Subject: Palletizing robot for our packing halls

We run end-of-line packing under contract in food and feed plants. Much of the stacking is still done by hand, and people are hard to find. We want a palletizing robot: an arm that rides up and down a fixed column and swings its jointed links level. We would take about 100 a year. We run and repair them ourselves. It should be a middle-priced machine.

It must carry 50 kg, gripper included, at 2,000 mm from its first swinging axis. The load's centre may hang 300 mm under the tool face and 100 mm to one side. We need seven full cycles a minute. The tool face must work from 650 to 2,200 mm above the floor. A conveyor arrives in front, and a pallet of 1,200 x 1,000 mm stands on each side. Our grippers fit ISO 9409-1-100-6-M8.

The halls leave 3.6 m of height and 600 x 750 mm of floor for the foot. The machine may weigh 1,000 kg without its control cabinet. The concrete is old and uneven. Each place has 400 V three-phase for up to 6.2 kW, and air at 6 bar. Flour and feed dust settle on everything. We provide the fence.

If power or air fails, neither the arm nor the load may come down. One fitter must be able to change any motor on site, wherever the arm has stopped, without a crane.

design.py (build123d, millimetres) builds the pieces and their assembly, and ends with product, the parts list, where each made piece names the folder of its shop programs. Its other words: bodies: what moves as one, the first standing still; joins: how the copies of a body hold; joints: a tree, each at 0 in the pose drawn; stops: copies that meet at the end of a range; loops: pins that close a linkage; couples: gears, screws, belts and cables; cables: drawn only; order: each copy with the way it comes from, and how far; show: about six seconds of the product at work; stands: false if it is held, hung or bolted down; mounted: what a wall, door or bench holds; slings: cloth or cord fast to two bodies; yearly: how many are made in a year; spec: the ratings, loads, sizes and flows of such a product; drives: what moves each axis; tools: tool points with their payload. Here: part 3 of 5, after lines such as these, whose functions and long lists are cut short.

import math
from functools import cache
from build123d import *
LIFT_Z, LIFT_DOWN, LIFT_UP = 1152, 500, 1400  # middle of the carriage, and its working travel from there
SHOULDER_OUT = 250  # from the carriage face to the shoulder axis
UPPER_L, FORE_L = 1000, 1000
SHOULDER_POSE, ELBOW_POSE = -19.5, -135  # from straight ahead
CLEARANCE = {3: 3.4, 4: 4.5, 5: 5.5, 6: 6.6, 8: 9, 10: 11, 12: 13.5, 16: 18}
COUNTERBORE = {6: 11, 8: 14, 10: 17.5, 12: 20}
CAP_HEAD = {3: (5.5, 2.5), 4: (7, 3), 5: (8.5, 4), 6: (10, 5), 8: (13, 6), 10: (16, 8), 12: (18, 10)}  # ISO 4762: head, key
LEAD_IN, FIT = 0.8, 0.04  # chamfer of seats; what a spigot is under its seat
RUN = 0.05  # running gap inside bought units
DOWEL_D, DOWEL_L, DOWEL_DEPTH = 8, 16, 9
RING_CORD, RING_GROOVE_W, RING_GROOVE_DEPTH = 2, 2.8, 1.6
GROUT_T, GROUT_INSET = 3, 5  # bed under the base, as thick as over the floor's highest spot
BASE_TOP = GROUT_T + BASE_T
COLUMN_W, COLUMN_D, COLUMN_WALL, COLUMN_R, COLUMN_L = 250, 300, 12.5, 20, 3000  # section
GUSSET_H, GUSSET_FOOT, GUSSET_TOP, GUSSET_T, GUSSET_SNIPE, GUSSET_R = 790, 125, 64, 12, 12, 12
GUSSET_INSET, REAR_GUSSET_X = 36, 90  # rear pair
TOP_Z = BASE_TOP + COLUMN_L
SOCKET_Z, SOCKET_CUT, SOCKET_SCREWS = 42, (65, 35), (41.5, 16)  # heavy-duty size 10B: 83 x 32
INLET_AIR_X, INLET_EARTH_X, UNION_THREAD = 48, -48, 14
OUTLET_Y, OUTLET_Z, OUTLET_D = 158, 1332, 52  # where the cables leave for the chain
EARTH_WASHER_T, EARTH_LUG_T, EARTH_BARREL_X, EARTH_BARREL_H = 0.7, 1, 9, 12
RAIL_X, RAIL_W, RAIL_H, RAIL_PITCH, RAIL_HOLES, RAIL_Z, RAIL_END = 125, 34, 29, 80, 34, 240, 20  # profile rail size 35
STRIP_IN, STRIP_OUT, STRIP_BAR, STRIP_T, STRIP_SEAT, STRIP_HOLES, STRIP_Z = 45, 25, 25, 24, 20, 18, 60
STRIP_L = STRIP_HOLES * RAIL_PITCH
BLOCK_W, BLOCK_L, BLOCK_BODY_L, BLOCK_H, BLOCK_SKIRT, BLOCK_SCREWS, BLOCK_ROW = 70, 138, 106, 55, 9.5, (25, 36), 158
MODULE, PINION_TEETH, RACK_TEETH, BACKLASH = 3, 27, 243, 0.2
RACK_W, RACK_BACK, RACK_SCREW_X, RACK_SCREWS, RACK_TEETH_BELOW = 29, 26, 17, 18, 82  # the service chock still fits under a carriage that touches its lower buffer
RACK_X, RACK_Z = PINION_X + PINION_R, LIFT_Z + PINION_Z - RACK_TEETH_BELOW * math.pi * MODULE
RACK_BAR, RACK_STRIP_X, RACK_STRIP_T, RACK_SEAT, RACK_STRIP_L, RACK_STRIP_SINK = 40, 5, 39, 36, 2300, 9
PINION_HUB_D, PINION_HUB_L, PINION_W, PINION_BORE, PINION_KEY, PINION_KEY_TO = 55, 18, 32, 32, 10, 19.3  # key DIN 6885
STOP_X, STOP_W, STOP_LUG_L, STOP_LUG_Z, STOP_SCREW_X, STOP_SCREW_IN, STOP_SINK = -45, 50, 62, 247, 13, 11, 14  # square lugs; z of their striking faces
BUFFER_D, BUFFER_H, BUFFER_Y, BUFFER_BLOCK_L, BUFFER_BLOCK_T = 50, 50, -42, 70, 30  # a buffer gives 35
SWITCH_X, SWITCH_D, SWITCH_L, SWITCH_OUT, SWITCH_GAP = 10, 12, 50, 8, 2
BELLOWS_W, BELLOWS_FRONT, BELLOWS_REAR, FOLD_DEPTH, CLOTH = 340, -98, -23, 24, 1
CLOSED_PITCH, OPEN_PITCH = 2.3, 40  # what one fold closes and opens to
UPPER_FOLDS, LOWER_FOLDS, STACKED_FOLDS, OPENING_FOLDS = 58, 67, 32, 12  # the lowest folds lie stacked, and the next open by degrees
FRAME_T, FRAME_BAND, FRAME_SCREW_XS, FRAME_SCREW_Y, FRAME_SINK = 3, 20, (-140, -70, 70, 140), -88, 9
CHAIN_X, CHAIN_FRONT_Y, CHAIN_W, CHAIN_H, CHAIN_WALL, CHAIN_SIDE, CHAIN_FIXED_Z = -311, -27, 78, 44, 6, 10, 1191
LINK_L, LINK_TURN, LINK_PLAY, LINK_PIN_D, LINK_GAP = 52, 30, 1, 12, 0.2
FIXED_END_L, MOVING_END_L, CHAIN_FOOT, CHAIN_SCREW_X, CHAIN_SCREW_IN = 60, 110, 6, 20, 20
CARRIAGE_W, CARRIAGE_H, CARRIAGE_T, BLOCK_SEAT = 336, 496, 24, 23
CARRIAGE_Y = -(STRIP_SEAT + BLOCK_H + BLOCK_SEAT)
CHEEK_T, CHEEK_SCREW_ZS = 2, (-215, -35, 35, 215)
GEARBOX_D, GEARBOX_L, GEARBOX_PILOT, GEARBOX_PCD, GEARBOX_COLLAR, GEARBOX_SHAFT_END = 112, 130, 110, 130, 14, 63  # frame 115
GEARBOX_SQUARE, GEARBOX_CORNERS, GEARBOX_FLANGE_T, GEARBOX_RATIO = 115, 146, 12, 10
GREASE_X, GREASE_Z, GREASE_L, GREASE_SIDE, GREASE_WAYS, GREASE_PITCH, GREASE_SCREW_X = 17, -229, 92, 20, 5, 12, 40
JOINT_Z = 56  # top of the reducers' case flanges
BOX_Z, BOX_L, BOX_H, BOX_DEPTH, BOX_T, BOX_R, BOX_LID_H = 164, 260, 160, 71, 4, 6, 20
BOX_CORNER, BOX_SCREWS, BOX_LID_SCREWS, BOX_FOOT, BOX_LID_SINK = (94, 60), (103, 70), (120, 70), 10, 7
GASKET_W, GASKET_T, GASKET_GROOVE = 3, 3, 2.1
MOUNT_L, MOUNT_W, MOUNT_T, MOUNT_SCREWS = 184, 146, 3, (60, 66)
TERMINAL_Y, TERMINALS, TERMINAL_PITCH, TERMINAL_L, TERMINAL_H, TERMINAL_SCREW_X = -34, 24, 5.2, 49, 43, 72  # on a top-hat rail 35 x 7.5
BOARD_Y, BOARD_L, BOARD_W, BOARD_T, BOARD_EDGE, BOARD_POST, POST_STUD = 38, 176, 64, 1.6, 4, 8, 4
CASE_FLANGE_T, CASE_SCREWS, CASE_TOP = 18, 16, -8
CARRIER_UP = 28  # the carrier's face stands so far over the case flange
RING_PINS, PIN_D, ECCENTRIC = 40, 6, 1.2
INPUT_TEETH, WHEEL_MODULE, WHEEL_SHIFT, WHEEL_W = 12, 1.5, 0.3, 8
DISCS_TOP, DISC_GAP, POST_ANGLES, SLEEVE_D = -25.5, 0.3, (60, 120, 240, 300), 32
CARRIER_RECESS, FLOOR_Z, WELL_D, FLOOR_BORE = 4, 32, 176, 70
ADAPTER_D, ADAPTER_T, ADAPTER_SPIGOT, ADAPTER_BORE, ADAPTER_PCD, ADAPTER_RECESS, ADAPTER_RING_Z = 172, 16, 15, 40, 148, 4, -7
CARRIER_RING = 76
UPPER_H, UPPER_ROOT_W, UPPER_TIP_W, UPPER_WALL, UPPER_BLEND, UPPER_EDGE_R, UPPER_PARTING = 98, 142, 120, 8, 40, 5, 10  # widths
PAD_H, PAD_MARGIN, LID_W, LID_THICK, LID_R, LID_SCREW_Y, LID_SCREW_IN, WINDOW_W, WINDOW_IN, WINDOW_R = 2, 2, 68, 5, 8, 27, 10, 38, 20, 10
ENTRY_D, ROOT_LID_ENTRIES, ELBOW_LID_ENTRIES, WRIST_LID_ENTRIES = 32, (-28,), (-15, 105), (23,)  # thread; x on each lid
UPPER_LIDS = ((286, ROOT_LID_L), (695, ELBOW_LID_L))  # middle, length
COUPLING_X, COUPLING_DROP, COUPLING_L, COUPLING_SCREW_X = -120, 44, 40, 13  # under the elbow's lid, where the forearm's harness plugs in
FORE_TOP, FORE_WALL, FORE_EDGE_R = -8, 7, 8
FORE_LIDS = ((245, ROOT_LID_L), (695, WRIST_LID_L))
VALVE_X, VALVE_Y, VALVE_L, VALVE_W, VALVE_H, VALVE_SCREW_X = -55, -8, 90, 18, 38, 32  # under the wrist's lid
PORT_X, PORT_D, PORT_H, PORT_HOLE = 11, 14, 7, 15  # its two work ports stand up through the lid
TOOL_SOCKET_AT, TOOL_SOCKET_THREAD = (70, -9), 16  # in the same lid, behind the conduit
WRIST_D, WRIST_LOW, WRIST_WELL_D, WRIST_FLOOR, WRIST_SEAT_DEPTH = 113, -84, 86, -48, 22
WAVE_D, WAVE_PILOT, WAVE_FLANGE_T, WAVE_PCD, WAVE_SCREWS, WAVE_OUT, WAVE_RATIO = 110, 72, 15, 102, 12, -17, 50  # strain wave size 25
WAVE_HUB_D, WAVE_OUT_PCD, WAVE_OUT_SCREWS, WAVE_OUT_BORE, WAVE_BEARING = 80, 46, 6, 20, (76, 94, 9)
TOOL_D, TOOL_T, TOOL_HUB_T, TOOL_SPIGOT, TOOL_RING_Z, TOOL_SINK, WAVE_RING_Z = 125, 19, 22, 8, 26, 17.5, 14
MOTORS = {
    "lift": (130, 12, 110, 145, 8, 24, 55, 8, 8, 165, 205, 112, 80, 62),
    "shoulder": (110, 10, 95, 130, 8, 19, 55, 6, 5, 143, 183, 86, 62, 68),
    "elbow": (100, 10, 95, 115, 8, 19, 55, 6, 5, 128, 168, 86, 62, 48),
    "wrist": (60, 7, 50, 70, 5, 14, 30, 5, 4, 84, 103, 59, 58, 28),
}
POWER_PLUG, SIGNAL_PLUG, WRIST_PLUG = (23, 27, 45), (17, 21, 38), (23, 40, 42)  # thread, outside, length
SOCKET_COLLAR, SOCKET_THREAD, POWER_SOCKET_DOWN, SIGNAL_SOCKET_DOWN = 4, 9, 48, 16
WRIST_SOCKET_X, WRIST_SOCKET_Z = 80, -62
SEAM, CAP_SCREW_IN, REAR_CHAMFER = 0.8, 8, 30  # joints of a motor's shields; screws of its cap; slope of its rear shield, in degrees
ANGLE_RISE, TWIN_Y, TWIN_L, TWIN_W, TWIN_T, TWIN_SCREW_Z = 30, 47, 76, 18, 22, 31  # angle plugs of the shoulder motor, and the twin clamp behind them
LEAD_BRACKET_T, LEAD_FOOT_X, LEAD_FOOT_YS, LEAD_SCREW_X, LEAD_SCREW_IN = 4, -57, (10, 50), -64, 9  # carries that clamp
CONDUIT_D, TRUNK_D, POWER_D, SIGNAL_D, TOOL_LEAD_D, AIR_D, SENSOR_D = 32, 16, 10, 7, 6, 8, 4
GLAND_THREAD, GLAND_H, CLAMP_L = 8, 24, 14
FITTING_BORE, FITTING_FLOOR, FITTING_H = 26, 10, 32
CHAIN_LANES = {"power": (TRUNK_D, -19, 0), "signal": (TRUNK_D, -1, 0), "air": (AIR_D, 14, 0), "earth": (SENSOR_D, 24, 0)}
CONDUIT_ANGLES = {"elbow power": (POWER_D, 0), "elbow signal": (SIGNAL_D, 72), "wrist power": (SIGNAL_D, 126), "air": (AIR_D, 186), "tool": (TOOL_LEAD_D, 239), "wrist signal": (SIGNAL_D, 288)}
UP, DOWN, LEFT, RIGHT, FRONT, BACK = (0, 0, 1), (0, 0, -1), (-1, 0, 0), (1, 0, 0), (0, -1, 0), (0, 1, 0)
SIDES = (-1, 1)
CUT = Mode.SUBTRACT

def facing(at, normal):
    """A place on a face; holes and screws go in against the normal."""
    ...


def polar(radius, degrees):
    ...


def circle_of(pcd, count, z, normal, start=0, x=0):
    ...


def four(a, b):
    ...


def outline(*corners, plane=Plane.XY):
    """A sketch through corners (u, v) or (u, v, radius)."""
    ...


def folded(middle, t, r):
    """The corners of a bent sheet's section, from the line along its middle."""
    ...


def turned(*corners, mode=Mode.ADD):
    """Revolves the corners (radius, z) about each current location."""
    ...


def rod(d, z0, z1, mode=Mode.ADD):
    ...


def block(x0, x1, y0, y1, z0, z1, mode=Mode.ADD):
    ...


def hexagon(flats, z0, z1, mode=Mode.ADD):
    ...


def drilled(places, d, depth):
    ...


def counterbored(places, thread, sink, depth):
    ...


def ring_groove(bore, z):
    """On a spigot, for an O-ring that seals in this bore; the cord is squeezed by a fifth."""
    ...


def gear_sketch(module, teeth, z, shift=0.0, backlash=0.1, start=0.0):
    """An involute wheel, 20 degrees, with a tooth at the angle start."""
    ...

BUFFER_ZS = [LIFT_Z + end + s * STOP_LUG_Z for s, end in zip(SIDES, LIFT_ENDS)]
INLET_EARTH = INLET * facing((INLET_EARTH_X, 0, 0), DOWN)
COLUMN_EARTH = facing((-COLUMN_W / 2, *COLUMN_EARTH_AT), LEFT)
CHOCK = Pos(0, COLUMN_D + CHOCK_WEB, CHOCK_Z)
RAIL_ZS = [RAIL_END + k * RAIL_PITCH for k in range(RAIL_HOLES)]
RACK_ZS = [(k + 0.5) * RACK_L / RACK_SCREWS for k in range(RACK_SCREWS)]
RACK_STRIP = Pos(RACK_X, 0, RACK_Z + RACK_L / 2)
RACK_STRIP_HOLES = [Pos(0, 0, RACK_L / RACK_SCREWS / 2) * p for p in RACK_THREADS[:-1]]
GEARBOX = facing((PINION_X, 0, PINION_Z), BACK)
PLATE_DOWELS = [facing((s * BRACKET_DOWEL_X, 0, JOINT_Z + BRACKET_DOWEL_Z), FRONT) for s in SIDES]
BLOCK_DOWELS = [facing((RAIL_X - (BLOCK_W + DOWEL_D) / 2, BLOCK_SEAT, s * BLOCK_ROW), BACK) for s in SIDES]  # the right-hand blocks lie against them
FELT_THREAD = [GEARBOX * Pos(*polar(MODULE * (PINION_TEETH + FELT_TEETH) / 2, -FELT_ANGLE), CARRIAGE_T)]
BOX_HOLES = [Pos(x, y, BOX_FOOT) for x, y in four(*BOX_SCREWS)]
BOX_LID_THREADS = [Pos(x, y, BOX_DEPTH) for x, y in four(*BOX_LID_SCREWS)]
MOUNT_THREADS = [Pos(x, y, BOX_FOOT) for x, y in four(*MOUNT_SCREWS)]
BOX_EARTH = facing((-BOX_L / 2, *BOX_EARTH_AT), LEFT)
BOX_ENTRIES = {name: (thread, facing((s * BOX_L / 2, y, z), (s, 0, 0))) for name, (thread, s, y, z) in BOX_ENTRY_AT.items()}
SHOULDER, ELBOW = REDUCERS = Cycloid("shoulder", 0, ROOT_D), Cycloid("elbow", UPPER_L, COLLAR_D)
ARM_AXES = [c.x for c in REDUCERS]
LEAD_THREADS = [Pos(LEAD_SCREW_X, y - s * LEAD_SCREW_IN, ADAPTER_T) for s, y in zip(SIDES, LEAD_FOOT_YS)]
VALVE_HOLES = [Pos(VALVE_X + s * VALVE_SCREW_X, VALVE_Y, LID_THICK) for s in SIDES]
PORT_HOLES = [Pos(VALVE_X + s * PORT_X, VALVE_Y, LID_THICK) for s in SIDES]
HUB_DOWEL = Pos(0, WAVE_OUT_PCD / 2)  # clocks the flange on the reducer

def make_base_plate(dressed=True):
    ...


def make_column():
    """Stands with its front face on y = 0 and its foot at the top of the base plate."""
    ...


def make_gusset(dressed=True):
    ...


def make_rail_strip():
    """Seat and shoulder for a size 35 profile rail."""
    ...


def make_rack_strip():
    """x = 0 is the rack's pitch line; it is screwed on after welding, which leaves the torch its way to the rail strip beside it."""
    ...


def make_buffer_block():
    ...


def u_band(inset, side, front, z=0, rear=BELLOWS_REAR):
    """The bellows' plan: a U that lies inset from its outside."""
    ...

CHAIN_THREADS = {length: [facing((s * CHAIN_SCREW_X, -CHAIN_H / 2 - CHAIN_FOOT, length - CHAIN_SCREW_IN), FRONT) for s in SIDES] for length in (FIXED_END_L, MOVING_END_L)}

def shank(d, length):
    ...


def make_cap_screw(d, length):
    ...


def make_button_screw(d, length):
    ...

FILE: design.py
def make_bearing(bore, outside, wide):
    """A sealed bearing inside a bought unit; rings and rolling parts in one."""
    r, out = bore / 2 + RUN, outside / 2
    a, b = r + 0.3 * (out - r), r + 0.7 * (out - r)
    with BuildPart() as bearing:
        turned((r, 0), (a, 0), (a, 1), (b, 1), (b, 0), (out, 0), (out, wide), (b, wide), (b, wide - 1), (a, wide - 1), (a, wide), (r, wide))
    return bearing.part


def make_spacer(d, flats, length):
    with BuildPart() as spacer:
        hexagon(flats, 0, length)
        rod(d, -POST_STUD, 0)
        rod(d, length, length - 2 * d, CUT)
    return spacer.part


def make_buffer():
    r = BUFFER_D / 2
    with BuildPart() as buffer:
        turned(*shank(10, 25), (5, 0), (r, 0), (r, BUFFER_H, 6), (0, BUFFER_H))
    return buffer.part


def make_limit_switch():
    with BuildPart() as switch:
        turned((0, SWITCH_OUT), (SWITCH_D / 2 - 0.6, SWITCH_OUT), (SWITCH_D / 2, SWITCH_OUT - 0.6), (SWITCH_D / 2, SWITCH_OUT - SWITCH_L + 2), (4, SWITCH_OUT - SWITCH_L), (0, SWITCH_OUT - SWITCH_L))
    return switch.part


def rail_section(gap=0.0):
    r = RAIL_W / 2 + gap
    right = [(r, 0), (r, -8), (r - 4, -12), (r - 4, -17), (r, -21), (r, -26 - gap), (r - 3, -RAIL_H - gap)]
    return outline(*right, *[(-x, y) for x, y in right[::-1]])


def make_rail():
    with BuildPart() as rail:
        extrude(rail_section(), RAIL_ZS[-1] + RAIL_END, dir=UP)
        counterbored([facing((0, -RAIL_H, z), FRONT) for z in RAIL_ZS], 8, 12, RAIL_H)
    return rail.part


BLOCK_THREADS = [facing((x, -BLOCK_H, z), FRONT) for x, z in four(*BLOCK_SCREWS)]


def make_guide_block():
    with BuildPart() as piece:
        block(-BLOCK_W / 2, BLOCK_W / 2, -BLOCK_H, -BLOCK_SKIRT, -BLOCK_BODY_L / 2, BLOCK_BODY_L / 2)
        block(1 - BLOCK_W / 2, BLOCK_W / 2 - 1, 1 - BLOCK_H, -BLOCK_SKIRT, -BLOCK_L / 2, BLOCK_L / 2)  # end caps and wipers
        extrude(rail_section(RUN), BLOCK_L, both=True, mode=CUT)
        drilled(BLOCK_THREADS, 8, 12)
    return piece.part


def rack_holes(zs):
    return [facing((RACK_SCREW_X, -RACK_W, z), FRONT) for z in zs]


def make_rack(count=RACK_TEETH, screw_zs=RACK_ZS):
    pitch, lean = math.pi * MODULE, math.tan(math.radians(20))
    root, tip, length = pitch / 4 - 1.25 * MODULE * lean, pitch / 4 + MODULE * lean, count * pitch
    tooth = ((1.25 * MODULE, root), (-MODULE, tip), (-MODULE, pitch - tip), (1.25 * MODULE, pitch - root))
    teeth = [(x, z + k * pitch) for k in range(count) for x, z in tooth]
    with BuildPart() as rack:
        extrude(outline((RACK_BACK, 0), (1.25 * MODULE, 0), *teeth, (1.25 * MODULE, length), (RACK_BACK, length), plane=Plane.XZ), RACK_W, dir=FRONT)
        counterbored(rack_holes(screw_zs), 8, 9, RACK_W)
    return rack.part


def make_bellows(pitches):
    """Coated polyester with a stiffener in each fold, and a flat hem at each end."""
    # the stiffeners' hooks, which run behind the guides, are left off
    band, z = FOLD_DEPTH + CLOTH, 1
    sections = [u_band(0, band, band), u_band(0, band, band, z)]
    for pitch in pitches:
        sections += [u_band(math.sqrt(FOLD_DEPTH ** 2 - pitch ** 2 / 4), CLOTH, CLOTH, z + pitch / 2), u_band(0, CLOTH, CLOTH, z + pitch)]
        z += pitch
    sections[-1:] = [u_band(0, band, band, z), u_band(0, band, band, z + 1)]
    with BuildPart() as bellows:
        loft(sections, ruled=True, clean=False)
    return bellows.part


UPPER_BELLOWS_Z, LOWER_BELLOWS_Z = LIFT_Z + CARRIAGE_H / 2 + FRAME_T, BASE_TOP + FRAME_T


def make_bellows_top():
    return make_bellows([(TOP_Z - FRAME_T - UPPER_BELLOWS_Z - 2) / UPPER_FOLDS] * UPPER_FOLDS)


def make_bellows_bottom():
    opened = [min(max(k - STACKED_FOLDS, 0) / OPENING_FOLDS, 1) for k in range(LOWER_FOLDS)]
    drawn_out = LIFT_Z - CARRIAGE_H / 2 - FRAME_T - LOWER_BELLOWS_Z - 2 - LOWER_FOLDS * CLOSED_PITCH
    return make_bellows([CLOSED_PITCH + drawn_out * share / sum(opened) for share in opened])


LINK_CLEAR = CHAIN_H / 2 * math.tan(math.radians(LINK_TURN / 2)) + 0.6

def chain_piece(outer, pins, top):
    """Side bands and covers, with lapped ears at each pin; the bend is toward +y."""
    r, side, lap = CHAIN_H / 2, CHAIN_W / 2, CHAIN_W / 2 - CHAIN_SIDE / 2
    inside = side - CHAIN_SIDE
    block(-side, side, -r, r, LINK_CLEAR, top)
    block(-inside, inside, CHAIN_WALL - r, r - CHAIN_WALL, 0, top, CUT)
    with Locations(*[facing((0, 0, z), way) for z in pins for way in (LEFT, RIGHT)]):
        if outer:
            rod(CHAIN_H + 2 * LINK_GAP, inside - LINK_GAP, lap + LINK_GAP, CUT)
            rod(CHAIN_H, lap + LINK_GAP, side)
            rod(LINK_PIN_D + LINK_GAP, lap, side, CUT)
        else:
            rod(CHAIN_H + 2 * LINK_GAP, lap, side, CUT)
            rod(CHAIN_H, inside, lap)
            rod(LINK_PIN_D, lap, side)
    block(1 - inside, inside - 1, -r, 2 - r, 1, max(top, LINK_L - 1))


def make_chain_link(outer):
    with BuildPart() as link:
        chain_piece(outer, (0, LINK_L), LINK_L - LINK_CLEAR)
    return link.part


def make_chain_end(length):
    with BuildPart() as end:
        chain_piece(True, (0,), length)
        block(-CHAIN_W / 2, CHAIN_W / 2, -CHAIN_H / 2 - CHAIN_FOOT, -CHAIN_H / 2, length - 2 * CHAIN_SCREW_IN, length)
        drilled(CHAIN_THREADS[length], 5, CHAIN_WALL + CHAIN_FOOT)
    return end.part


def line_holes(lanes):
    for d, x, y in lanes:
        with Locations((x, y)):
            rod(d, -GLAND_H, GLAND_H, CUT)


def make_chain_clamp():
    """Grips the four lines in the mouth of each chain end."""
    with BuildPart() as clamp:
        block(CHAIN_SIDE - CHAIN_W / 2, CHAIN_W / 2 - CHAIN_SIDE, CHAIN_WALL - CHAIN_H / 2, CHAIN_H / 2 - CHAIN_WALL, -CLAMP_L, 0)
        line_holes(CHAIN_LANES.values())
    return clamp.part


CONDUIT_LANES = {name: (d, *polar((FITTING_BORE - d) / 2 - 1, angle)) for name, (d, angle) in CONDUIT_ANGLES.items()}
FOREARM_LINES, WRIST_LINES = ("wrist power", "wrist signal", "tool", "air"), ("wrist power", "wrist signal")


def make_lead_clamp(lines):
    """Slit insert of a conduit fitting, which grips each line."""
    with BuildPart() as clamp:
        rod(FITTING_BORE, -CLAMP_L / 2, CLAMP_L / 2)
        line_holes([CONDUIT_LANES[name] for name in lines])
    return clamp.part


def make_gland(thread, *lanes):
    r = thread / 2
    with BuildPart() as gland:
        turned((0, -GLAND_THREAD), (r - 0.6, -GLAND_THREAD), (r, 0.6 - GLAND_THREAD), (r, 17), (r - 1, 22), (r - 3, GLAND_H), (0, GLAND_H))
        hexagon(thread + 4, 0, 4)
        hexagon(thread + 3, 9, 17)
        line_holes(lanes)
    return gland.part


def make_conduit_fitting():
    r = CONDUIT_D / 2
    with BuildPart() as fitting:
        turned((0, -GLAND_THREAD), (r - 0.6, -GLAND_THREAD), (r, 0.6 - GLAND_THREAD), (r, 0), (r + 2.5, 0), (r + 2.5, 6), (r + 4, 8), (r + 4, 28), (r + 2, FITTING_H), (0, FITTING_H))
        hexagon(CONDUIT_D + 6, 0, 6)
        rod(FITTING_BORE, -GLAND_THREAD, FITTING_H, CUT)
        rod(CONDUIT_D + 0.4, FITTING_FLOOR, FITTING_H, CUT)
    return fitting.part


def make_air_union():
    with BuildPart() as union:
        turned((0, -10), (UNION_THREAD / 2 - 0.6, -10), (UNION_THREAD / 2, -9.4), (UNION_THREAD / 2, 14), (5.5, 14), (5.5, 16), (7, 16), (7, 18), (0, 18))
        hexagon(17, 0, 7)
        rod(AIR_D, -10, 18, CUT)
    return union.part


def make_tool_socket():
    with BuildPart() as socket:
        turned(*shank(TOOL_SOCKET_THREAD, 10), (TOOL_SOCKET_THREAD / 2, 0), (6, 0), (6, 16), (4.2, 16), (4.2, 7), (0, 7))
        hexagon(19, 0, 5)
    return socket.part


def make_trunk_socket():
    """Bulkhead housing size 10B with its insert and locking pegs."""
    with BuildPart() as socket:
        for length, width, radius, z0, z1, mode in ((93, 43, 4, 0, 4, Mode.ADD), (73, 43, 6, 4, 28, Mode.ADD), (63, 33, 3, -15, 0, Mode.ADD), (66, 36, 3, 16, 28, CUT)):
            with BuildSketch(Plane.XY.offset(z0)):
                RectangleRounded(length, width, radius)
            extrude(amount=z1 - z0, mode=mode)
        with GridLocations(10, 14, 6, 2):
            rod(2.5, 16, 26)
        with Locations(*[facing((x, y, 20), (0, math.copysign(1, y), 0)) for x, y in four(22, 21.5)]):
            rod(6, 0, 5)
        drilled([Pos(x, y, 4) for x, y in four(*SOCKET_SCREWS)], CLEARANCE[4], 4)
    return socket.part


def make_grommet():
    r, bore = OUTLET_D / 2, OUTLET_D / 2 - 4
    with BuildPart() as grommet:
        turned((bore, 3), (r + 4, 3), (r + 4, 0), (r, 0), (r, -COLUMN_WALL), (r + 1.5, -COLUMN_WALL), (r - 1, -COLUMN_WALL - 3), (bore, -COLUMN_WALL - 3))
    return grommet.part


def make_plug(thread, outside, length, conduit=False):
    r = outside / 2
    with BuildPart() as plug:
        if conduit:
            turned((0, 0), (thread / 2 + 3, 0), (thread / 2 + 3, 12), (r, 18), (r, length), (CONDUIT_D / 2 + 0.2, length), (CONDUIT_D / 2 + 0.2, length - 18), (0, length - 18))
        else:
            turned((0, 0), (r, 0), (r, 14), (r - 2, 15), (r - 2, length - 12), (r - 1, length - 11), (r - 1, length - 4), (r - 4, length), (0, length))
        rod(thread, 0, SOCKET_THREAD, CUT)
    return plug.part


ANGLE_BARREL = facing((0, 0, ANGLE_RISE), RIGHT)


def make_angle_plug(thread, outside, length):
    r = outside / 2
    with BuildPart() as plug:
        turned((0, 0), (r, 0), (r, 14), (r - 2, 15), (r - 2, ANGLE_RISE + r - 1, 5), (0, ANGLE_RISE + r - 1))
        with Locations(ANGLE_BARREL):
            turned((0, 0), (r - 3, 0), (r - 3, length - 12), (r - 1, length - 11), (r - 1, length - 4), (r - 4, length), (0, length))
        rod(thread, 0, SOCKET_THREAD, CUT)
    return plug.part


COUPLING_THREADS = [Pos(s * COUPLING_SCREW_X, 0) for s in SIDES]
COUPLING_MOUTH = facing((COUPLING_L / 2, 0, -COUPLING_DROP), RIGHT)


def make_harness_socket():
    thread, outside, _ = POWER_PLUG
    with BuildPart() as socket:
        block(-COUPLING_L / 2, COUPLING_L / 2, -8, 8, -COUPLING_DROP, 0)
        with Locations(COUPLING_MOUTH):
            rod(outside, -COUPLING_L, 0)
            rod(thread, 0, SOCKET_THREAD)
            rod(thread - 4, 2, SOCKET_THREAD, CUT)
        drilled(COUPLING_THREADS, 5, 13)
    return socket.part


GREASE_PORTS = [(k - (GREASE_WAYS - 1) / 2) * GREASE_PITCH for k in range(GREASE_WAYS)]


def make_grease_block():
    with BuildPart() as piece:
        block(-GREASE_L / 2, GREASE_L / 2, -GREASE_SIDE / 2, GREASE_SIDE / 2, 0, GREASE_SIDE)
        with Locations(*[(x, 0, GREASE_SIDE) for x in GREASE_PORTS]):
            turned((0, 0), (5, 0), (5, 4), (2.5, 5), (2.5, 8), (3.3, 9.5), (2, 12), (0, 12))
        drilled([Pos(s * GREASE_SCREW_X, 0, GREASE_SIDE) for s in SIDES], CLEARANCE[5], GREASE_SIDE)
    return piece.part


def make_earth_lug():
    with BuildPart() as lug:
        rod(12, 0, EARTH_LUG_T)
        block(0, EARTH_BARREL_X, -2, 2, 0, EARTH_LUG_T)
        rod(6.4, 0, EARTH_LUG_T, CUT)
        with Locations((EARTH_BARREL_X, 0)):
            turned((0, 0), (3, 0), (3, EARTH_BARREL_H), (SENSOR_D / 2, EARTH_BARREL_H), (SENSOR_D / 2, 4), (0, 4))
    return lug.part


def box_room(grow=0):
    """Plan of the junction box's sealed room; all its screws stand outside it, in the corners."""
    (x, y), (u, v) = (BOX_L / 2 - BOX_T + grow, BOX_H / 2 - BOX_T + grow), (BOX_CORNER[0] + grow, BOX_CORNER[1] + grow)
    right = [(u, y), (u, v), (x, v), (x, -v), (u, -v), (u, -y)]
    return outline(*right, *[(-a, -b) for a, b in right])


def box_shell(high):
    with BuildSketch() as plan:
        RectangleRounded(BOX_L, BOX_H, BOX_R)
    extrude(plan.sketch, high)


def make_junction_box():
    with BuildPart() as box:
        box_shell(BOX_DEPTH)
        extrude(Pos(0, 0, BOX_T) * box_room(), BOX_DEPTH, dir=UP, mode=CUT)
        with Locations(*MOUNT_THREADS):
            rod(12, 0, BOX_T - BOX_FOOT)
        drilled(MOUNT_THREADS, 4, BOX_FOOT - 2)
        counterbored([Pos(0, 0, BOX_DEPTH - BOX_FOOT) * p for p in BOX_HOLES], 6, BOX_DEPTH - BOX_FOOT, BOX_DEPTH)
        drilled(BOX_LID_THREADS, 6, 15)
        for thread, place in [*BOX_ENTRIES.values(), (6, BOX_EARTH)]:
            drilled([place], thread, BOX_T)
    return box.part


def gasket_plan():
    with BuildSketch() as plan:
        add(box_room((BOX_T + GASKET_W) / 2 - 0.5))
        add(box_room((BOX_T - GASKET_W) / 2 - 0.5), mode=CUT)
    return plan.sketch


def make_junction_lid():
    with BuildPart() as lid:
        box_shell(BOX_LID_H)
        chamfer(lid.edges().group_by(Axis.Z)[-1], 1.5)
        extrude(box_room(-1), BOX_LID_H - BOX_T, dir=UP, mode=CUT)
        extrude(gasket_plan(), GASKET_GROOVE, dir=UP, mode=CUT)
        counterbored([Pos(x, y, BOX_LID_H) for x, y in four(*BOX_LID_SCREWS)], 6, BOX_LID_SINK, BOX_LID_H)
    return lid.part


def make_lid_gasket():
    """Foam, drawn free: the lid squeezes it by 30 %."""
    with BuildPart() as gasket:
        extrude(Pos(0, 0, GASKET_GROOVE) * gasket_plan(), GASKET_T, dir=DOWN)
    return gasket.part


def make_terminal_strip():
    half = TERMINAL_SCREW_X + 8
    with BuildPart() as strip:
        block(-half, half, -17.5, 17.5, 0, 7.5)
        block(-half, half, -12.5, 12.5, 1, 7.5, CUT)
        with GridLocations(TERMINAL_PITCH, 0, TERMINALS, 1):
            block(-2.5, 2.5, -TERMINAL_L / 2, TERMINAL_L / 2, 7.5, TERMINAL_H - 8)
            block(-2.5, 2.5, 4 - TERMINAL_L / 2, -4, TERMINAL_H - 8, TERMINAL_H)  # the plugs of the motor leads
        drilled([Pos(s * TERMINAL_SCREW_X, 0, 1) for s in SIDES], CLEARANCE[4], 1)
    return strip.part


# Under the wrist's lid: the valve's supply and its terminal
VALVE_SUPPLY, VALVE_TERMINAL = [facing((VALVE_X - VALVE_L / 2, VALVE_Y, z), LEFT) for z in (10 - VALVE_H, -13)]
VALVE_THREADS = [Pos(0, 0, -LID_THICK) * p for p in VALVE_HOLES]


def make_valve():
    with BuildPart() as valve:
        with Locations((VALVE_X, VALVE_Y)):
            block(-VALVE_L / 2, VALVE_L / 2, -VALVE_W / 2, VALVE_W / 2, -VALVE_H, 0)
        with Locations(*[p * Pos(0, 0, -LID_THICK) for p in PORT_HOLES]):
            rod(PORT_D, 0, PORT_H)
            rod(AIR_D, PORT_H, PORT_H - 18, CUT)
        with Locations(VALVE_SUPPLY):
            turned((AIR_D / 2, 0), (6.5, 0), (6.5, 10), (AIR_D / 2, 10))
        with Locations(*[facing((VALVE_X + x, VALVE_Y + VALVE_W / 2, -VALVE_H / 2), BACK) for x in (-25, -5)]):
            rod(11, 0, 12)  # silencers; the beam breathes through its drains
        drilled(VALVE_THREADS, 4, 9)
    return valve.part


# ================================================================ servo motors: the flange face is z = 0, the shaft points up
class Motor:
    """The sizes of one servo motor, outside from its catalogue."""

    def __init__(self, axis):
        (self.square, self.flange, self.pilot, self.pcd, self.screw, self.shaft, self.shaft_l, self.key, self.end_thread,
         self.body, self.length, self.bell, self.cap, rotor_d) = MOTORS[axis]
        self.bearing = (self.shaft + 1, round(0.48 * self.square), round(0.12 * self.square))
        self.bore, self.magnet = round(0.42 * self.square), rotor_d / 2
        self.front, self.rear = -3 - self.bearing[2], -round(0.63 * self.body)
        self.bearing_zs = (self.front, self.rear - self.bearing[2])
        self.holes = circle_of(self.pcd, 4, -self.flange, DOWN, 45)
        x, y = self.square / 2 + SOCKET_COLLAR, self.square / (-10 if axis == "shoulder" else 10)
        if axis == "wrist":
            self.sockets = [(WRIST_PLUG[0], facing((WRIST_SOCKET_X, 0, WRIST_SOCKET_Z - SOCKET_COLLAR), DOWN))]
        else:
            self.sockets = [(plug[0], facing((x, y, down - self.body), RIGHT)) for plug, down in ((POWER_PLUG, POWER_SOCKET_DOWN), (SIGNAL_PLUG, SIGNAL_SOCKET_DOWN))]


MOTOR = {axis: Motor(axis) for axis in MOTORS}


def make_motor_case(m):
    notch = CAP_HEAD[m.screw][0] / 2 + 2.5
    corner = m.pcd / 2 / math.sqrt(2) - notch + m.square / 2
    neck, seat_r, wide, cap = m.bearing[0] / 2 + 0.3, m.bearing[1] / 2, m.bearing[2], min(m.cap / 2 - 3, m.bore)
    bell_end, shield = m.body + 0.4 * (m.length - m.body), (m.square + m.bell) / 4
    with BuildPart() as case:
        with BuildSketch():
            RectangleRounded(m.square, m.square, m.square / 12)
        extrude(amount=-m.flange)
        with BuildSketch(Plane.XY.offset(-m.flange)):
            Rectangle(m.square, m.square)
            with Locations(*four(corner, corner)):
                RectangleRounded(m.square, m.square, notch, mode=CUT)
        extrude(amount=m.flange - m.body)
        for z in (m.front, m.rear):
            with BuildSketch(Plane.XY.offset(z)):
                Rectangle(m.square, m.square)
                Rectangle(m.square - SEAM, m.square - SEAM, mode=CUT)
            extrude(amount=-SEAM, mode=CUT)
        turned((shield, -m.body), (shield + m.square / 2, -m.body), (shield + m.square / 2, m.square / 2 * math.tan(math.radians(REAR_CHAMFER)) - m.body), mode=CUT)
        turned((0, 3), (m.pilot / 2 - 0.5, 3), (m.pilot / 2 - FIT / 2, 2.5), (m.pilot / 2 - FIT / 2, 0), (0, 0))
        turned((0, -m.body), (m.bell / 2, -m.body), (m.bell / 2, 3 - bell_end), (m.cap / 2, -bell_end), (m.cap / 2, -m.length, 3), (0, -m.length))
        with Locations(*circle_of(m.cap - 2 * CAP_SCREW_IN, 4, -m.length, DOWN, 45)):
            turned((0, 0), (3, 0), (3, 1), (2, 1.8), (0, 1.8))
            hexagon(2, 0.6, 1.8, CUT)
        if m is MOTOR["wrist"]:
            block(m.square / 2 - 1, WRIST_SOCKET_X + 14, -14, 14, WRIST_SOCKET_Z, WRIST_SOCKET_Z + 16)
        for thread, place in m.sockets:
            with Locations(place):
                block(-thread / 2 - 1, thread / 2 + 1, -thread / 2 - 1, thread / 2 + 1, -SOCKET_COLLAR - 1, 0)
                rod(thread, 0, SOCKET_THREAD)
                rod(thread - 4, 2, SOCKET_THREAD, CUT)
        turned((0, 3), (neck, 3), (neck, -3), (seat_r, -3), (seat_r, m.front), (m.bore, m.front), (m.bore, m.rear), (seat_r, m.rear), (seat_r, m.rear - wide),
               (m.bore, m.rear - wide), (m.bore, 2 - m.body), (cap - 1, 2 - m.body), (cap - 1, 3 - m.length), (0, 3 - m.length), mode=CUT)
        drilled(m.holes, CLEARANCE[m.screw], m.flange)
    return case.part


def make_motor_stator(m):
    top, bottom = m.front - 3, m.rear + 3
    with BuildPart() as stator:
        turned((m.magnet + 0.5, top - 5), (m.magnet + 3, top), (m.bore - 4, top), (m.bore, top - 5), (m.bore, bottom + 5), (m.bore - 4, bottom), (m.magnet + 3, bottom), (m.magnet + 0.5, bottom + 5))
        with PolarLocations(m.magnet, 12):
            block(-2, 0.2 * m.magnet, -1, 1, top, bottom, CUT)  # slot openings
    return stator.part


def make_motor_rotor(m):
    r, journal, top, bottom = m.shaft / 2, m.bearing[0] / 2, m.front - RUN, m.rear + RUN
    with BuildPart() as rotor:
        turned((0, m.shaft_l), (r - 0.6, m.shaft_l), (r, m.shaft_l - 0.6), (r, 3), (journal, 3), (journal, top), (journal + 2, top), (journal + 2, top - 8),
               (m.magnet, top - 8), (m.magnet, bottom + 8), (journal + 2, bottom + 8), (journal + 2, bottom), (journal, bottom),
               (journal, 8 - m.body), (m.bore - 6, 8 - m.body), (m.bore - 6, 4 - m.body), (4, 4 - m.body),  # brake disc
               (4, 14 - m.length), (m.cap / 3, 14 - m.length), (m.cap / 3, 13 - m.length), (0, 13 - m.length))  # code disc
        block(0, r + 0.4 * m.key, -m.key / 2, m.key / 2, m.shaft_l - 2, 0.4 * m.shaft_l)
        rod(m.end_thread, m.shaft_l, m.shaft_l - 14, CUT)
    return rotor.part


def make_motor_brake(m):
    top, bottom, r = m.bearing_zs[1] - 1, 8.3 - m.body, m.bearing[0] / 2 + 2
    with BuildPart() as brake:
        turned((r, top), (m.bore, top), (m.bore, bottom + 4), (m.bore - 5, bottom + 4), (m.bore - 5, bottom + 3), (m.bore - 2, bottom + 3), (m.bore - 2, bottom), (r, bottom))
    return brake.part


def make_motor_encoder(m):
    r, z = min(m.cap / 2 - 3, m.bore) - 1, 3 - m.length
    with BuildPart() as encoder:
        turned((r, z), (r, z + 7), (0, z + 7), (0, z + 5.4), (r - 3, z + 5.4), (r - 3, z))
        block(r / 3, 2 * r / 3, -4, 4, z + 7, z + 9)  # read head
    return encoder.part


def keyed_bore(m, z0, z1):
    rod(m.shaft, z0, z1, CUT)
    block(0, m.shaft / 2 + 0.4 * m.key + 0.3, -m.key / 2, m.key / 2, z0, z1, CUT)


# The shoulder motor's leads are clamped to the arm, so that their bending and pull never reach the plugs; z = 0 is the motor's flange face
LEAD_X = -(MOTOR["shoulder"].square / 2 + SOCKET_COLLAR + ANGLE_RISE)
LEAD_ZS = [MOTOR["shoulder"].body - down for down in (POWER_SOCKET_DOWN, SIGNAL_SOCKET_DOWN)]
TWIN = facing((LEAD_X + TWIN_T / 2, TWIN_Y, sum(LEAD_ZS) / 2), LEFT)
TWIN_HOLES = [Pos(0, s * TWIN_SCREW_Z, TWIN_T) for s in SIDES]
TWIN_THREADS = [TWIN * p * Pos(0, 0, -TWIN_T) for p in TWIN_HOLES]


def make_lead_bracket():
    t, (near, far) = LEAD_BRACKET_T, LEAD_FOOT_YS
    x, half = TWIN.position.X + t / 2, TWIN_W / 2 + 2
    low, high = TWIN.position.Z - TWIN_L / 2, TWIN.position.Z + TWIN_L / 2
    side = outline((near, 0), (far, 0), (far, 4 * t), (TWIN_Y + half, low), (TWIN_Y + half, high, 4), (TWIN_Y - half, high, 4), (TWIN_Y - half, low), (near, 4 * t), plane=Plane.YZ)
    with BuildPart() as bracket:
        extrude(outline(*folded([(LEAD_FOOT_X, t / 2), (x, t / 2), (x, high)], t, t), plane=Plane.XZ), TWIN_Y + half, dir=BACK)
        extrude(side, -LEAD_X, dir=LEFT, mode=Mode.INTERSECT)
        drilled([p * Pos(0, 0, t - ADAPTER_T) for p in LEAD_THREADS], CLEARANCE[5], t)
        drilled(TWIN_THREADS, 5, t)
    return bracket.part


def make_twin_clamp():
    """Its two halves are drawn as one."""
    with BuildPart() as clamp:
        block(-TWIN_W / 2, TWIN_W / 2, -TWIN_L / 2, TWIN_L / 2, 0, TWIN_T)
        for d, z in zip((POWER_D, SIGNAL_D), LEAD_ZS):
            drilled([TWIN.inverse() * facing((LEAD_X, TWIN_Y + TWIN_W / 2, z), BACK)], d, TWIN_W)
        drilled(TWIN_HOLES, CLEARANCE[5], TWIN_T)
    return clamp.part


# ================================================================ planetary gearbox of the lift
GEARBOX_BEARING, GEARBOX_BEARING_ZS = (40, 68, 18), (-10, -32, -90)
SUN_D, PLANET_PIN_D, PLANET_Z, PLANET_W = 10, 14, -66, 21
RING_GEAR_D = SUN_D * (GEARBOX_RATIO - 1)
PLANET_R = (SUN_D + RING_GEAR_D) / 4
GEARBOX_HOLES = circle_of(GEARBOX_PCD, 4, -GEARBOX_FLANGE_T, DOWN)
GEARBOX_REAR_THREADS = circle_of(MOTOR["lift"].pcd, 4, -GEARBOX_L, DOWN, 45)


def make_gearbox_case():
    m, pilot, seat_r, ring = MOTOR["lift"], (GEARBOX_PILOT - FIT) / 2, GEARBOX_BEARING[1] / 2, RING_GEAR_D / 2
    with BuildPart() as case:
        turned((0, 12), (pilot - 1, 12), (pilot, 11), (pilot, 0), (GEARBOX_D / 2, 0), (GEARBOX_D / 2, -90), (0, -90))
        with BuildSketch():
            Rectangle(GEARBOX_SQUARE, GEARBOX_SQUARE, rotation=45)
            Circle(GEARBOX_CORNERS / 2, mode=Mode.INTERSECT)
        extrude(amount=-GEARBOX_FLANGE_T)
        with BuildSketch(Plane.XY.offset(-GEARBOX_L)):
            RectangleRounded(m.square, m.square, m.square / 12)
            with PolarLocations(GEARBOX_PCD / 2, 4):
                Circle(COUNTERBORE[8] / 2, mode=CUT)  # way for the flange's screws and their key
        extrude(amount=GEARBOX_L - 90)
        turned((0, 12), (20.2, 12), (20.2, 8), (seat_r, 8), (seat_r, -34), (ring, -34), (ring, -70), (seat_r, -70), (seat_r, -90), (42, -90), (42, 6 - GEARBOX_L),
               (m.pilot / 2, 6 - GEARBOX_L), (m.pilot / 2, -GEARBOX_L), (0, -GEARBOX_L), mode=CUT)
        drilled(GEARBOX_HOLES, CLEARANCE[8], GEARBOX_FLANGE_T)
        drilled(GEARBOX_REAR_THREADS, 8, 17)
    return case.part


def make_gearbox_output():
    r, journal = PINION_BORE / 2, GEARBOX_BEARING[0] / 2
    with BuildPart() as output:
        turned((0, GEARBOX_SHAFT_END), (r - 1, GEARBOX_SHAFT_END), (r, GEARBOX_SHAFT_END - 1), (r, GEARBOX_COLLAR), (journal, GEARBOX_COLLAR), (journal, -10 - RUN),
               (journal + 4, -10 - RUN), (journal + 4, RUN - 14), (journal, RUN - 14), (journal, -35), (42, -35), (42, -44), (0, -44))
        with PolarLocations(PLANET_R, 3):
            rod(PLANET_PIN_D, -44, PLANET_Z)
        block(0, r + 2.8, -PINION_KEY / 2, PINION_KEY / 2, GEARBOX_COLLAR + 5, GEARBOX_SHAFT_END - 4)
        rod(12, GEARBOX_SHAFT_END, GEARBOX_SHAFT_END - 28, CUT)
    return output.part


def make_gearbox_sun():
    m, hub = MOTOR["lift"], GEARBOX_BEARING[0] / 2
    with BuildPart() as sun:
        turned((0, PLANET_Z + PLANET_W), (SUN_D / 2, PLANET_Z + PLANET_W), (SUN_D / 2, -68), (hub + 4, -68), (hub + 4, RUN - 72), (hub, RUN - 72), (hub, -90 - RUN),
               (hub + 7, -90 - RUN), (hub + 7, -120), (0, -120))
        keyed_bore(m, -120, m.shaft_l - GEARBOX_L)
    return sun.part


# ================================================================ cycloidal reducer: z = 0 is the carrier's face
MOTOR_OVER_CARRIER = FLOOR_Z - CARRIER_RECESS + ADAPTER_T


def make_reducer_case(c):
    pilot, seat_r, under, ring = (c.pilot - FIT) / 2, c.bearing[1] / 2, -CARRIER_UP - CASE_FLANGE_T, c.pin_circle_r + 0.5
    with BuildPart() as case:
        turned((seat_r, CASE_TOP), (pilot - 1, CASE_TOP), (pilot, CASE_TOP - 1), (pilot, -CARRIER_UP), (c.case_d / 2, -CARRIER_UP), (c.case_d / 2, under), (pilot, under),
               (pilot, c.case_end + 1), (pilot - 1, c.case_end), (seat_r, c.case_end), (seat_r, c.discs_bottom), (ring, c.discs_bottom), (ring, DISCS_TOP), (seat_r, DISCS_TOP))
        with PolarLocations(c.pin_circle_r, RING_PINS):
            rod(PIN_D, DISCS_TOP, c.discs_bottom)  # ring pins
        ring_groove(c.pilot, c.ring_z)
        drilled(circle_of(c.case_pcd, CASE_SCREWS, -CARRIER_UP, UP, 180 / CASE_SCREWS), CLEARANCE[8], CASE_FLANGE_T)
    return case.part


def make_reducer_carrier(c):
    r, race, wide, bottom = (c.carrier_d - FIT) / 2, c.bearing[0] / 2, c.bearing[2] + RUN, c.discs_bottom
    groove = CARRIER_RING / 2 + (RING_CORD - RING_GROOVE_W) / 2
    with BuildPart() as carrier:
        turned((18, 0), (groove, 0), (groove, -RING_GROOVE_DEPTH), (groove + RING_GROOVE_W, -RING_GROOVE_DEPTH), (groove + RING_GROOVE_W, 0), (r - 0.5, 0), (r, -0.5),
               (r, DISCS_TOP + wide), (race, DISCS_TOP + wide), (race, DISCS_TOP), (18, DISCS_TOP))
        turned((13, bottom), (race, bottom), (race, bottom - wide), (r, bottom - wide), (r, c.carrier_end), (13, c.carrier_end))
        with Locations(*[polar(c.post_r, a) for a in POST_ANGLES]):
            rod(c.post_d, DISCS_TOP, bottom)
        with PolarLocations(c.crank_r, 2):
            rod(c.journal_d + 2 * RUN, -11, c.case_end, CUT)
        drilled(c.carrier_threads, 10, 17)
        drilled([c.dowel], DOWEL_D, DOWEL_L / 2)
    return carrier.part


def make_reducer_crank(c):
    with BuildPart() as crank:
        rod(c.journal_d, -12, c.input_end + 1)
        for x, z in ((ECCENTRIC, DISCS_TOP), (-ECCENTRIC, DISCS_TOP - c.disc_t)):
            with Locations((x, 0)):
                rod(c.cam_d, z - RUN, z - c.disc_t + RUN)  # cam with its roller cage
        extrude(gear_sketch(WHEEL_MODULE, c.wheel_teeth, c.input_end + 1, -WHEEL_SHIFT, start=180 / c.wheel_teeth), WHEEL_W)
    return crank.part


def make_reducer_disc(c):
    """One lobe fewer than the ring has pins; its top is z = 0."""
    lobes = RING_PINS - 1

    def flank(degrees):
        pin, throw = Vector(polar(c.pin_circle_r, degrees)), Vector(polar(ECCENTRIC, RING_PINS * degrees))
        return pin - throw - (pin - throw * RING_PINS).normalized() * (PIN_D / 2 + 0.1)

    with BuildPart() as disc:
        with BuildSketch(Plane.XY.offset(-DISC_GAP)):
            with BuildLine():
                for k in range(lobes):
                    for a, b in ((-0.1, 0.1), (0.1, 0.3), (0.3, 0.7), (0.7, 0.9)):
                        ThreePointArc(*[flank(360 * (k + t) / lobes) for t in (a, (a + b) / 2, b)])
            make_face()
            Circle(14, mode=CUT)
            with PolarLocations(c.crank_r, 2):
                Circle(c.cam_d / 2 + RUN, mode=CUT)
            with Locations(*[polar(c.post_r, a) for a in POST_ANGLES]):
                Circle(c.post_d / 2 + ECCENTRIC + 0.5, mode=CUT)
        extrude(amount=c.disc_t - 2 * DISC_GAP, dir=DOWN)
    return disc.part


def make_reducer_input(c):
    m, r = MOTOR[c.axis], SLEEVE_D / 2
    top, floor, teeth_top = MOTOR_OVER_CARRIER - 8, MOTOR_OVER_CARRIER - m.shaft_l, c.input_end + WHEEL_W + 2
    with BuildPart() as gear:
        turned((0, top), (r - 1, top), (r, top - 2), (r, floor - 5), (8, floor - 9), (8, teeth_top), (0, teeth_top))
        extrude(gear_sketch(WHEEL_MODULE, INPUT_TEETH, c.input_end, WHEEL_SHIFT), WHEEL_W + 2)
        keyed_bore(m, floor, top)
        rod(CLEARANCE[5], floor, c.input_end, CUT)
    return gear.part


# ================================================================ strain wave reducer: z = 0 is its flange's face
WAVE_OUT_THREADS = circle_of(WAVE_OUT_PCD, WAVE_OUT_SCREWS, WAVE_OUT, DOWN)
SPLINE_D, WAVE_TOP, WAVE_HUB_TOP, WAVE_BEARING_Z = 63, 20, -2, -13
# The load hangs on the bearing: each of its rings lies between two shoulders. Case and hub are drawn in one with their clamping rings
WAVE_SEAL_D, WAVE_SEAL_H = 90, 3.8  # in the case's lower shoulder, with its lip up, toward the grease
MOTOR_OVER_WAVE = WRIST_FLOOR - WRIST_LOW


def make_wave_case():
    pilot, seat_r, spline, race_top = (WAVE_PILOT - FIT) / 2, WAVE_BEARING[1] / 2, SPLINE_D / 2 + 0.1, WAVE_BEARING_Z + WAVE_BEARING[2]
    with BuildPart() as case:
        turned((spline, WAVE_TOP), (pilot - 1, WAVE_TOP), (pilot, WAVE_TOP - 1), (pilot, 0), (WAVE_D / 2, 0), (WAVE_D / 2, -WAVE_FLANGE_T), (seat_r, -WAVE_FLANGE_T),
               (seat_r, WAVE_OUT), (WAVE_SEAL_D / 2, WAVE_OUT), (WAVE_SEAL_D / 2, WAVE_BEARING_Z), (seat_r, WAVE_BEARING_Z),
               (seat_r, race_top), (seat_r - 4, race_top), (seat_r - 4, WAVE_HUB_TOP + 0.5), (spline + 1.5, WAVE_HUB_TOP + 0.5), (spline + 1.5, 9), (spline, 9))
        ring_groove(WAVE_PILOT, WAVE_RING_Z)
        drilled(circle_of(WAVE_PCD, WAVE_SCREWS, 0, UP, 180 / WAVE_SCREWS), CLEARANCE[4], WAVE_FLANGE_T)
    return case.part


def make_wave_output():
    """Flexspline cup on its output hub."""
    hub, race, cup, top = WAVE_HUB_D / 2, WAVE_BEARING[0] / 2, SPLINE_D / 2, WAVE_BEARING_Z + WAVE_BEARING[2] + RUN
    with BuildPart() as output:
        turned((WAVE_OUT_BORE / 2, WAVE_OUT), (hub, WAVE_OUT), (hub, WAVE_BEARING_Z - RUN), (race, WAVE_BEARING_Z - RUN), (race, top),
               (hub, top), (hub, WAVE_HUB_TOP), (cup, WAVE_HUB_TOP), (cup, WAVE_TOP - 1),
               (cup - 0.8, WAVE_TOP - 1), (cup - 0.8, 0), (WAVE_OUT_BORE / 2, 0))
        drilled(WAVE_OUT_THREADS, 6, 14)
        drilled([HUB_DOWEL * facing((0, 0, WAVE_OUT), DOWN)], DOWEL_D, DOWEL_L / 2)
    return output.part


def make_wave_generator():
    m, r = MOTOR["wrist"], SPLINE_D / 2 - 0.8 - RUN
    floor = MOTOR_OVER_WAVE - m.shaft_l
    with BuildPart() as generator:
        turned((0, floor - 3), (12, floor - 3), (12, 10), (r, 10), (r, WAVE_TOP - 1), (12, WAVE_TOP - 1), (12, WAVE_TOP + 6), (0, WAVE_TOP + 6))
        keyed_bore(m, floor, WAVE_TOP + 6)
        rod(CLEARANCE[4], floor, floor - 3, CUT)
    return generator.part


# ================================================================ where things stand
WORLD = Location()
BASE = Pos(0, 0, GROUT_T)
CHOCK_RACK = CHOCK * Rot(0, 0, 180)
CARRIAGE = Pos(0, CARRIAGE_Y, LIFT_Z)
BRACKET = CARRIAGE * Pos(0, -SHOULDER_OUT, JOINT_Z)
ARM_HEADING = SHOULDER_POSE - 90
ARM_RISE = CARRIER_UP - CARRIER_RECESS
UPPER = BRACKET * Pos(0, 0, ARM_RISE) * Rot(0, 0, ARM_HEADING)
FORE = UPPER * Pos(UPPER_L, 0, -ARM_RISE) * Rot(0, 0, ELBOW_POSE)
WAVE = FORE * Pos(FORE_L, 0, WRIST_LOW)
TOOL = WAVE * Pos(0, 0, WAVE_OUT - TOOL_HUB_T)
FLIP = Rot(0, 180, 0)
LIFT_DRIVE = CARRIAGE * GEARBOX
FELT = CARRIAGE * FELT_THREAD[0]
BOX = CARRIAGE * facing((0, 0, BOX_Z), FRONT)
MOUNT = BOX * Pos(0, 0, BOX_FOOT)
BOARD = MOUNT * Pos(0, BOARD_Y, MOUNT_T + BOARD_POST)
EARTHS = [INLET_EARTH, COLUMN_EARTH, BOX * BOX_EARTH]
GREASE = CARRIAGE * facing((GREASE_X, 0, GREASE_Z), FRONT)
RAILS = [Pos(s * RAIL_X, -STRIP_SEAT, RAIL_Z) for s in SIDES]
GUIDES = [Pos(s * RAIL_X, 0, STRIP_Z + STRIP_L) * Rot(0, 90 - 90 * s, 0) for s in SIDES]
RACK = Pos(RACK_X, -RACK_SEAT, RACK_Z)

BUFFERS = [Pos(STOP_X, 0, z + s * BUFFER_H) * Rot(0, 90 + 90 * s, 0) for s, z in zip(SIDES, BUFFER_ZS)]
GUSSETS = [Plane((s * COLUMN_W / 2, y + s * GUSSET_T / 2, BASE_TOP), (s, 0, 0), (0, -s, 0)).location for s in SIDES for y in (GUSSET_INSET, COLUMN_D - GUSSET_INSET)]
GUSSETS += [Plane((s * REAR_GUSSET_X - GUSSET_T / 2, COLUMN_D, BASE_TOP), BACK, RIGHT).location for s in SIDES]
FRAMES = [Pos(0, 0, BASE_TOP), Pos(0, 0, LIFT_Z - CARRIAGE_H / 2) * FLIP, Pos(0, 0, LIFT_Z + CARRIAGE_H / 2), Pos(0, 0, TOP_Z) * FLIP]
LUGS = [CARRIAGE * Pos(STOP_X, CARRIAGE_T, s * STOP_LUG_Z) * Rot(0, 90 + 90 * s, 0) for s in SIDES]
CHEEKS = [CARRIAGE * Plane((x, 0, 0), BACK, RIGHT).location for x in (-CARRIAGE_W / 2 - CHEEK_T, CARRIAGE_W / 2)]
ROOT_LIDS = [UPPER * Pos(UPPER_LIDS[0][0], 0, UPPER_H + PAD_H), FORE * Pos(FORE_LIDS[0][0], 0, FORE_TOP + PAD_H)]
ELBOW_LID, WRIST_LID = UPPER * Pos(UPPER_LIDS[1][0], 0, UPPER_H + PAD_H), FORE * Pos(FORE_LIDS[1][0], 0, FORE_TOP + PAD_H)
COUPLING = ELBOW_LID * Pos(COUPLING_X, 0)
LID_ENTRIES = ((ROOT_LIDS[0], ROOT_LID_ENTRIES), (ELBOW_LID, ELBOW_LID_ENTRIES), (ROOT_LIDS[1], ROOT_LID_ENTRIES), (WRIST_LID, WRIST_LID_ENTRIES))
ENTRIES = {name: BOX * place for name, (_, place) in BOX_ENTRIES.items()}
ENTRIES |= zip(("upper root", "upper tip", "elbow", "fore root", "fore tip"), [lid * Pos(x, 0, LID_THICK) for lid, row in LID_ENTRIES for x in row])
FITTINGS = ("box", "upper root", "upper tip", "fore root", "fore tip")

# Shoulder and elbow: the carrier, the angle of the case against it, and what follows from that
CARRIERS = [UPPER * Pos(x, 0, CARRIER_RECESS) for x in ARM_AXES]
CASE_ANGLES = (-ARM_HEADING, ELBOW_POSE)
DRUMS = (BRACKET, FORE)
CASES = [d * Pos(0, 0, CARRIER_UP) for d in DRUMS]
CRANKS = [[at * Pos(s * c.crank_r, 0) * Rot(0, 0, RING_PINS * a) for s in (1, -1)] for c, at, a in zip(REDUCERS, CARRIERS, CASE_ANGLES)]
DISCS = [[at * Pos(*polar(ECCENTRIC, RING_PINS * a + 180 * k), DISCS_TOP - k * c.disc_t) * Rot(0, 0, 180 * k) for k in range(2)] for c, at, a in zip(REDUCERS, CARRIERS, CASE_ANGLES)]
INPUTS = [at * Rot(0, 0, -c.ratio * a) for c, at, a in zip(REDUCERS, CARRIERS, CASE_ANGLES)]
INPUT_ENDS = [at * facing((0, 0, c.input_end), DOWN) for c, at in zip(REDUCERS, INPUTS)]
ADAPTERS = [UPPER * Pos(x, 0, FLOOR_Z) for x in ARM_AXES]
LEAD_BRACKET = ADAPTERS[0] * Pos(0, 0, ADAPTER_T)
COVERS = [d * Pos(0, 0, -c.seat_depth) for c, d in zip(REDUCERS, DRUMS)]
MOTOR_AT = {"lift": LIFT_DRIVE * Pos(0, 0, -GEARBOX_L) * Rot(0, 0, 180), "shoulder": ADAPTERS[0] * Pos(0, 0, ADAPTER_T) * FLIP,
            "elbow": ADAPTERS[1] * Pos(0, 0, ADAPTER_T) * FLIP, "wrist": WAVE * Pos(0, 0, MOTOR_OVER_WAVE) * FLIP}
ROTOR_AT = {"lift": LIFT_DRIVE * Pos(0, 0, -GEARBOX_L), "shoulder": INPUTS[0] * Pos(0, 0, MOTOR_OVER_CARRIER) * Rot(180, 0, 0),
            "elbow": INPUTS[1] * Pos(0, 0, MOTOR_OVER_CARRIER) * Rot(180, 0, 0), "wrist": WAVE * Pos(0, 0, MOTOR_OVER_WAVE) * Rot(180, 0, 0)}
BIG_MOTORS = ("lift", "shoulder", "elbow")
POWER_PLUGS, SIGNAL_PLUGS = [[MOTOR_AT[axis] * MOTOR[axis].sockets[k][1] for axis in BIG_MOTORS] for k in range(2)]
DOWELS = [CARRIAGE * p for p in PLATE_DOWELS + BLOCK_DOWELS] + [at * c.dowel for c, at in zip(REDUCERS, CARRIERS)] + [WAVE * Pos(0, 0, WAVE_OUT) * HUB_DOWEL]
WRIST_PLUG_AT = MOTOR_AT["wrist"] * MOTOR["wrist"].sockets[0][1]


def placed(piece, places, on=WORLD, lift=0):
    """A copy at each place, raised along its normal by lift."""
    return [on * place * Pos(0, 0, lift) * piece for place in places]


def on_each(frames, places):
    return [frame * place for frame in frames for place in places]


def on_both(frames, pattern):
    """A pattern of each reducer, on that joint's frame."""
    return [frame * place for c, frame in zip(REDUCERS, frames) for place in getattr(c, pattern)]


def motor_bearings(axis):
    return placed(make_bearing(*MOTOR[axis].bearing), [Pos(0, 0, z) for z in MOTOR[axis].bearing_zs], MOTOR_AT[axis])


# ================================================================ the way of the arm's harness, as stations: body, point, heading
def spot(place, *point):
    return [round(v, 3) for v in (place * Pos(*(point or (0, 0, 0)))).position]


def way(place, *direction):
    return [round(v, 5) for v in (Rot(*place.orientation) * Pos(*direction)).position]


def run(body, place, *points):
    return [(body, Vector(spot(place, *point)), Vector(way(place, *heading)).normalized()) for point, heading in points]


def back(stations):
    return [(body, point, -heading) for body, point, heading in stations[::-1]]


def fitting(name, body):
    """Straight through a conduit fitting, from inside."""
    return run(body, ENTRIES[name], ((0, 0, -GLAND_THREAD), UP), ((0, 0, FITTING_H), UP))


def untwisted(stations, after=None):
    """Adds to each station the direction across it, carried along without twist."""
    before, across = after[-1][2:] if after else (stations[0][2], Vector(FRONT))
    framed = []
    for body, point, heading in stations:
        across -= (before + heading) * (across.dot(heading) / (1 + before.dot(heading)))
        framed.append((body, point, heading, across))
        before = heading
    return framed


# Each loop is long enough to wrap round its motor at the far end of the joint's range; the shoulder's is 960 between its fittings
SHOULDER_LOOP = untwisted(fitting("box", "carriage") + run("carriage", WORLD, ((235, -220, 1251), (-0.1, -1, -0.25)), ((175, -460, 1245), (-0.2, -1, 0.15)))
                          + run("upper arm", WORLD, ((87, -700, 1324), (-0.6, -0.5, 1)), ((-31, -642, 1441), (-1, 1, 0.05))) + back(fitting("upper root", "upper arm")))
UPPER_RUN = untwisted(run("upper arm", UPPER, ((320, 0, 36), RIGHT)), SHOULDER_LOOP)
TO_SOCKET = untwisted(run("upper arm", UPPER, ((395, 24, 64), RIGHT), ((485, -20, 68), RIGHT))  # slack, for lifting the lid with the socket
                      + run("upper arm", COUPLING * COUPLING_MOUTH, ((0, 0, -COUPLING_L), UP)), UPPER_RUN)
FROM_PLUG = untwisted(run("upper arm", COUPLING * COUPLING_MOUTH, ((0, 0, POWER_PLUG[2]), UP)), TO_SOCKET)
ELBOW_LOOP = untwisted(fitting("upper tip", "upper arm") + run("upper arm", WORLD, ((-232, -910, 1450), (-0.2, 1, 0)), ((-347, -710, 1326), (-0.8, -0.35, -0.5)), ((-456, -885, 1322), (-0.15, -1, 0.2)))
                       + back(fitting("fore root", "forearm")), FROM_PLUG)
FORE_RUN = untwisted(run("forearm", FORE, ((262, 0, -46), RIGHT)), ELBOW_LOOP)
WRIST_LOOP = untwisted(fitting("fore tip", "forearm") + run("forearm", FORE, ((718, 0, 110), UP), ((792, -19, 189), RIGHT), ((886, -12, 138), (0.65, 0.25, -1)))
                       + run("forearm", WRIST_PLUG_AT, ((0, 0, WRIST_PLUG[2]), DOWN), ((0, 0, WRIST_PLUG[2] - 36), DOWN)), FORE_RUN)
LEAD_CLAMPS = [Plane(spot(ENTRIES[name], 0, 0, CLAMP_L / 2 - GLAND_THREAD), x_dir=across, z_dir=heading).location
               for name, (_, _, heading, across) in zip(FITTINGS, (SHOULDER_LOOP[0], SHOULDER_LOOP[-1], ELBOW_LOOP[0], ELBOW_LOOP[-1], WRIST_LOOP[0]))]


if __name__ == "__main__":
    cap, button = make_cap_screw, make_button_screw
    assembly = Compound(children=[
        BASE * make_base_plate(),  # Base plate-1
        WORLD * make_column(),  # Column-1
        *placed(make_gusset(), GUSSETS),  # Gusset
        *placed(make_rail_strip(), on_each(GUIDES, [Pos(0, 0, s * STRIP_L / 2) for s in SIDES])),  # Rail strip
        RACK_STRIP * make_rack_strip(),  # Rack strip-1
        *placed(cap(8, 40), RACK_STRIP_HOLES, RACK_STRIP, -RACK_STRIP_SINK),  # Rack strip screw
        *placed(make_buffer_block(), BUFFERS),  # Buffer block
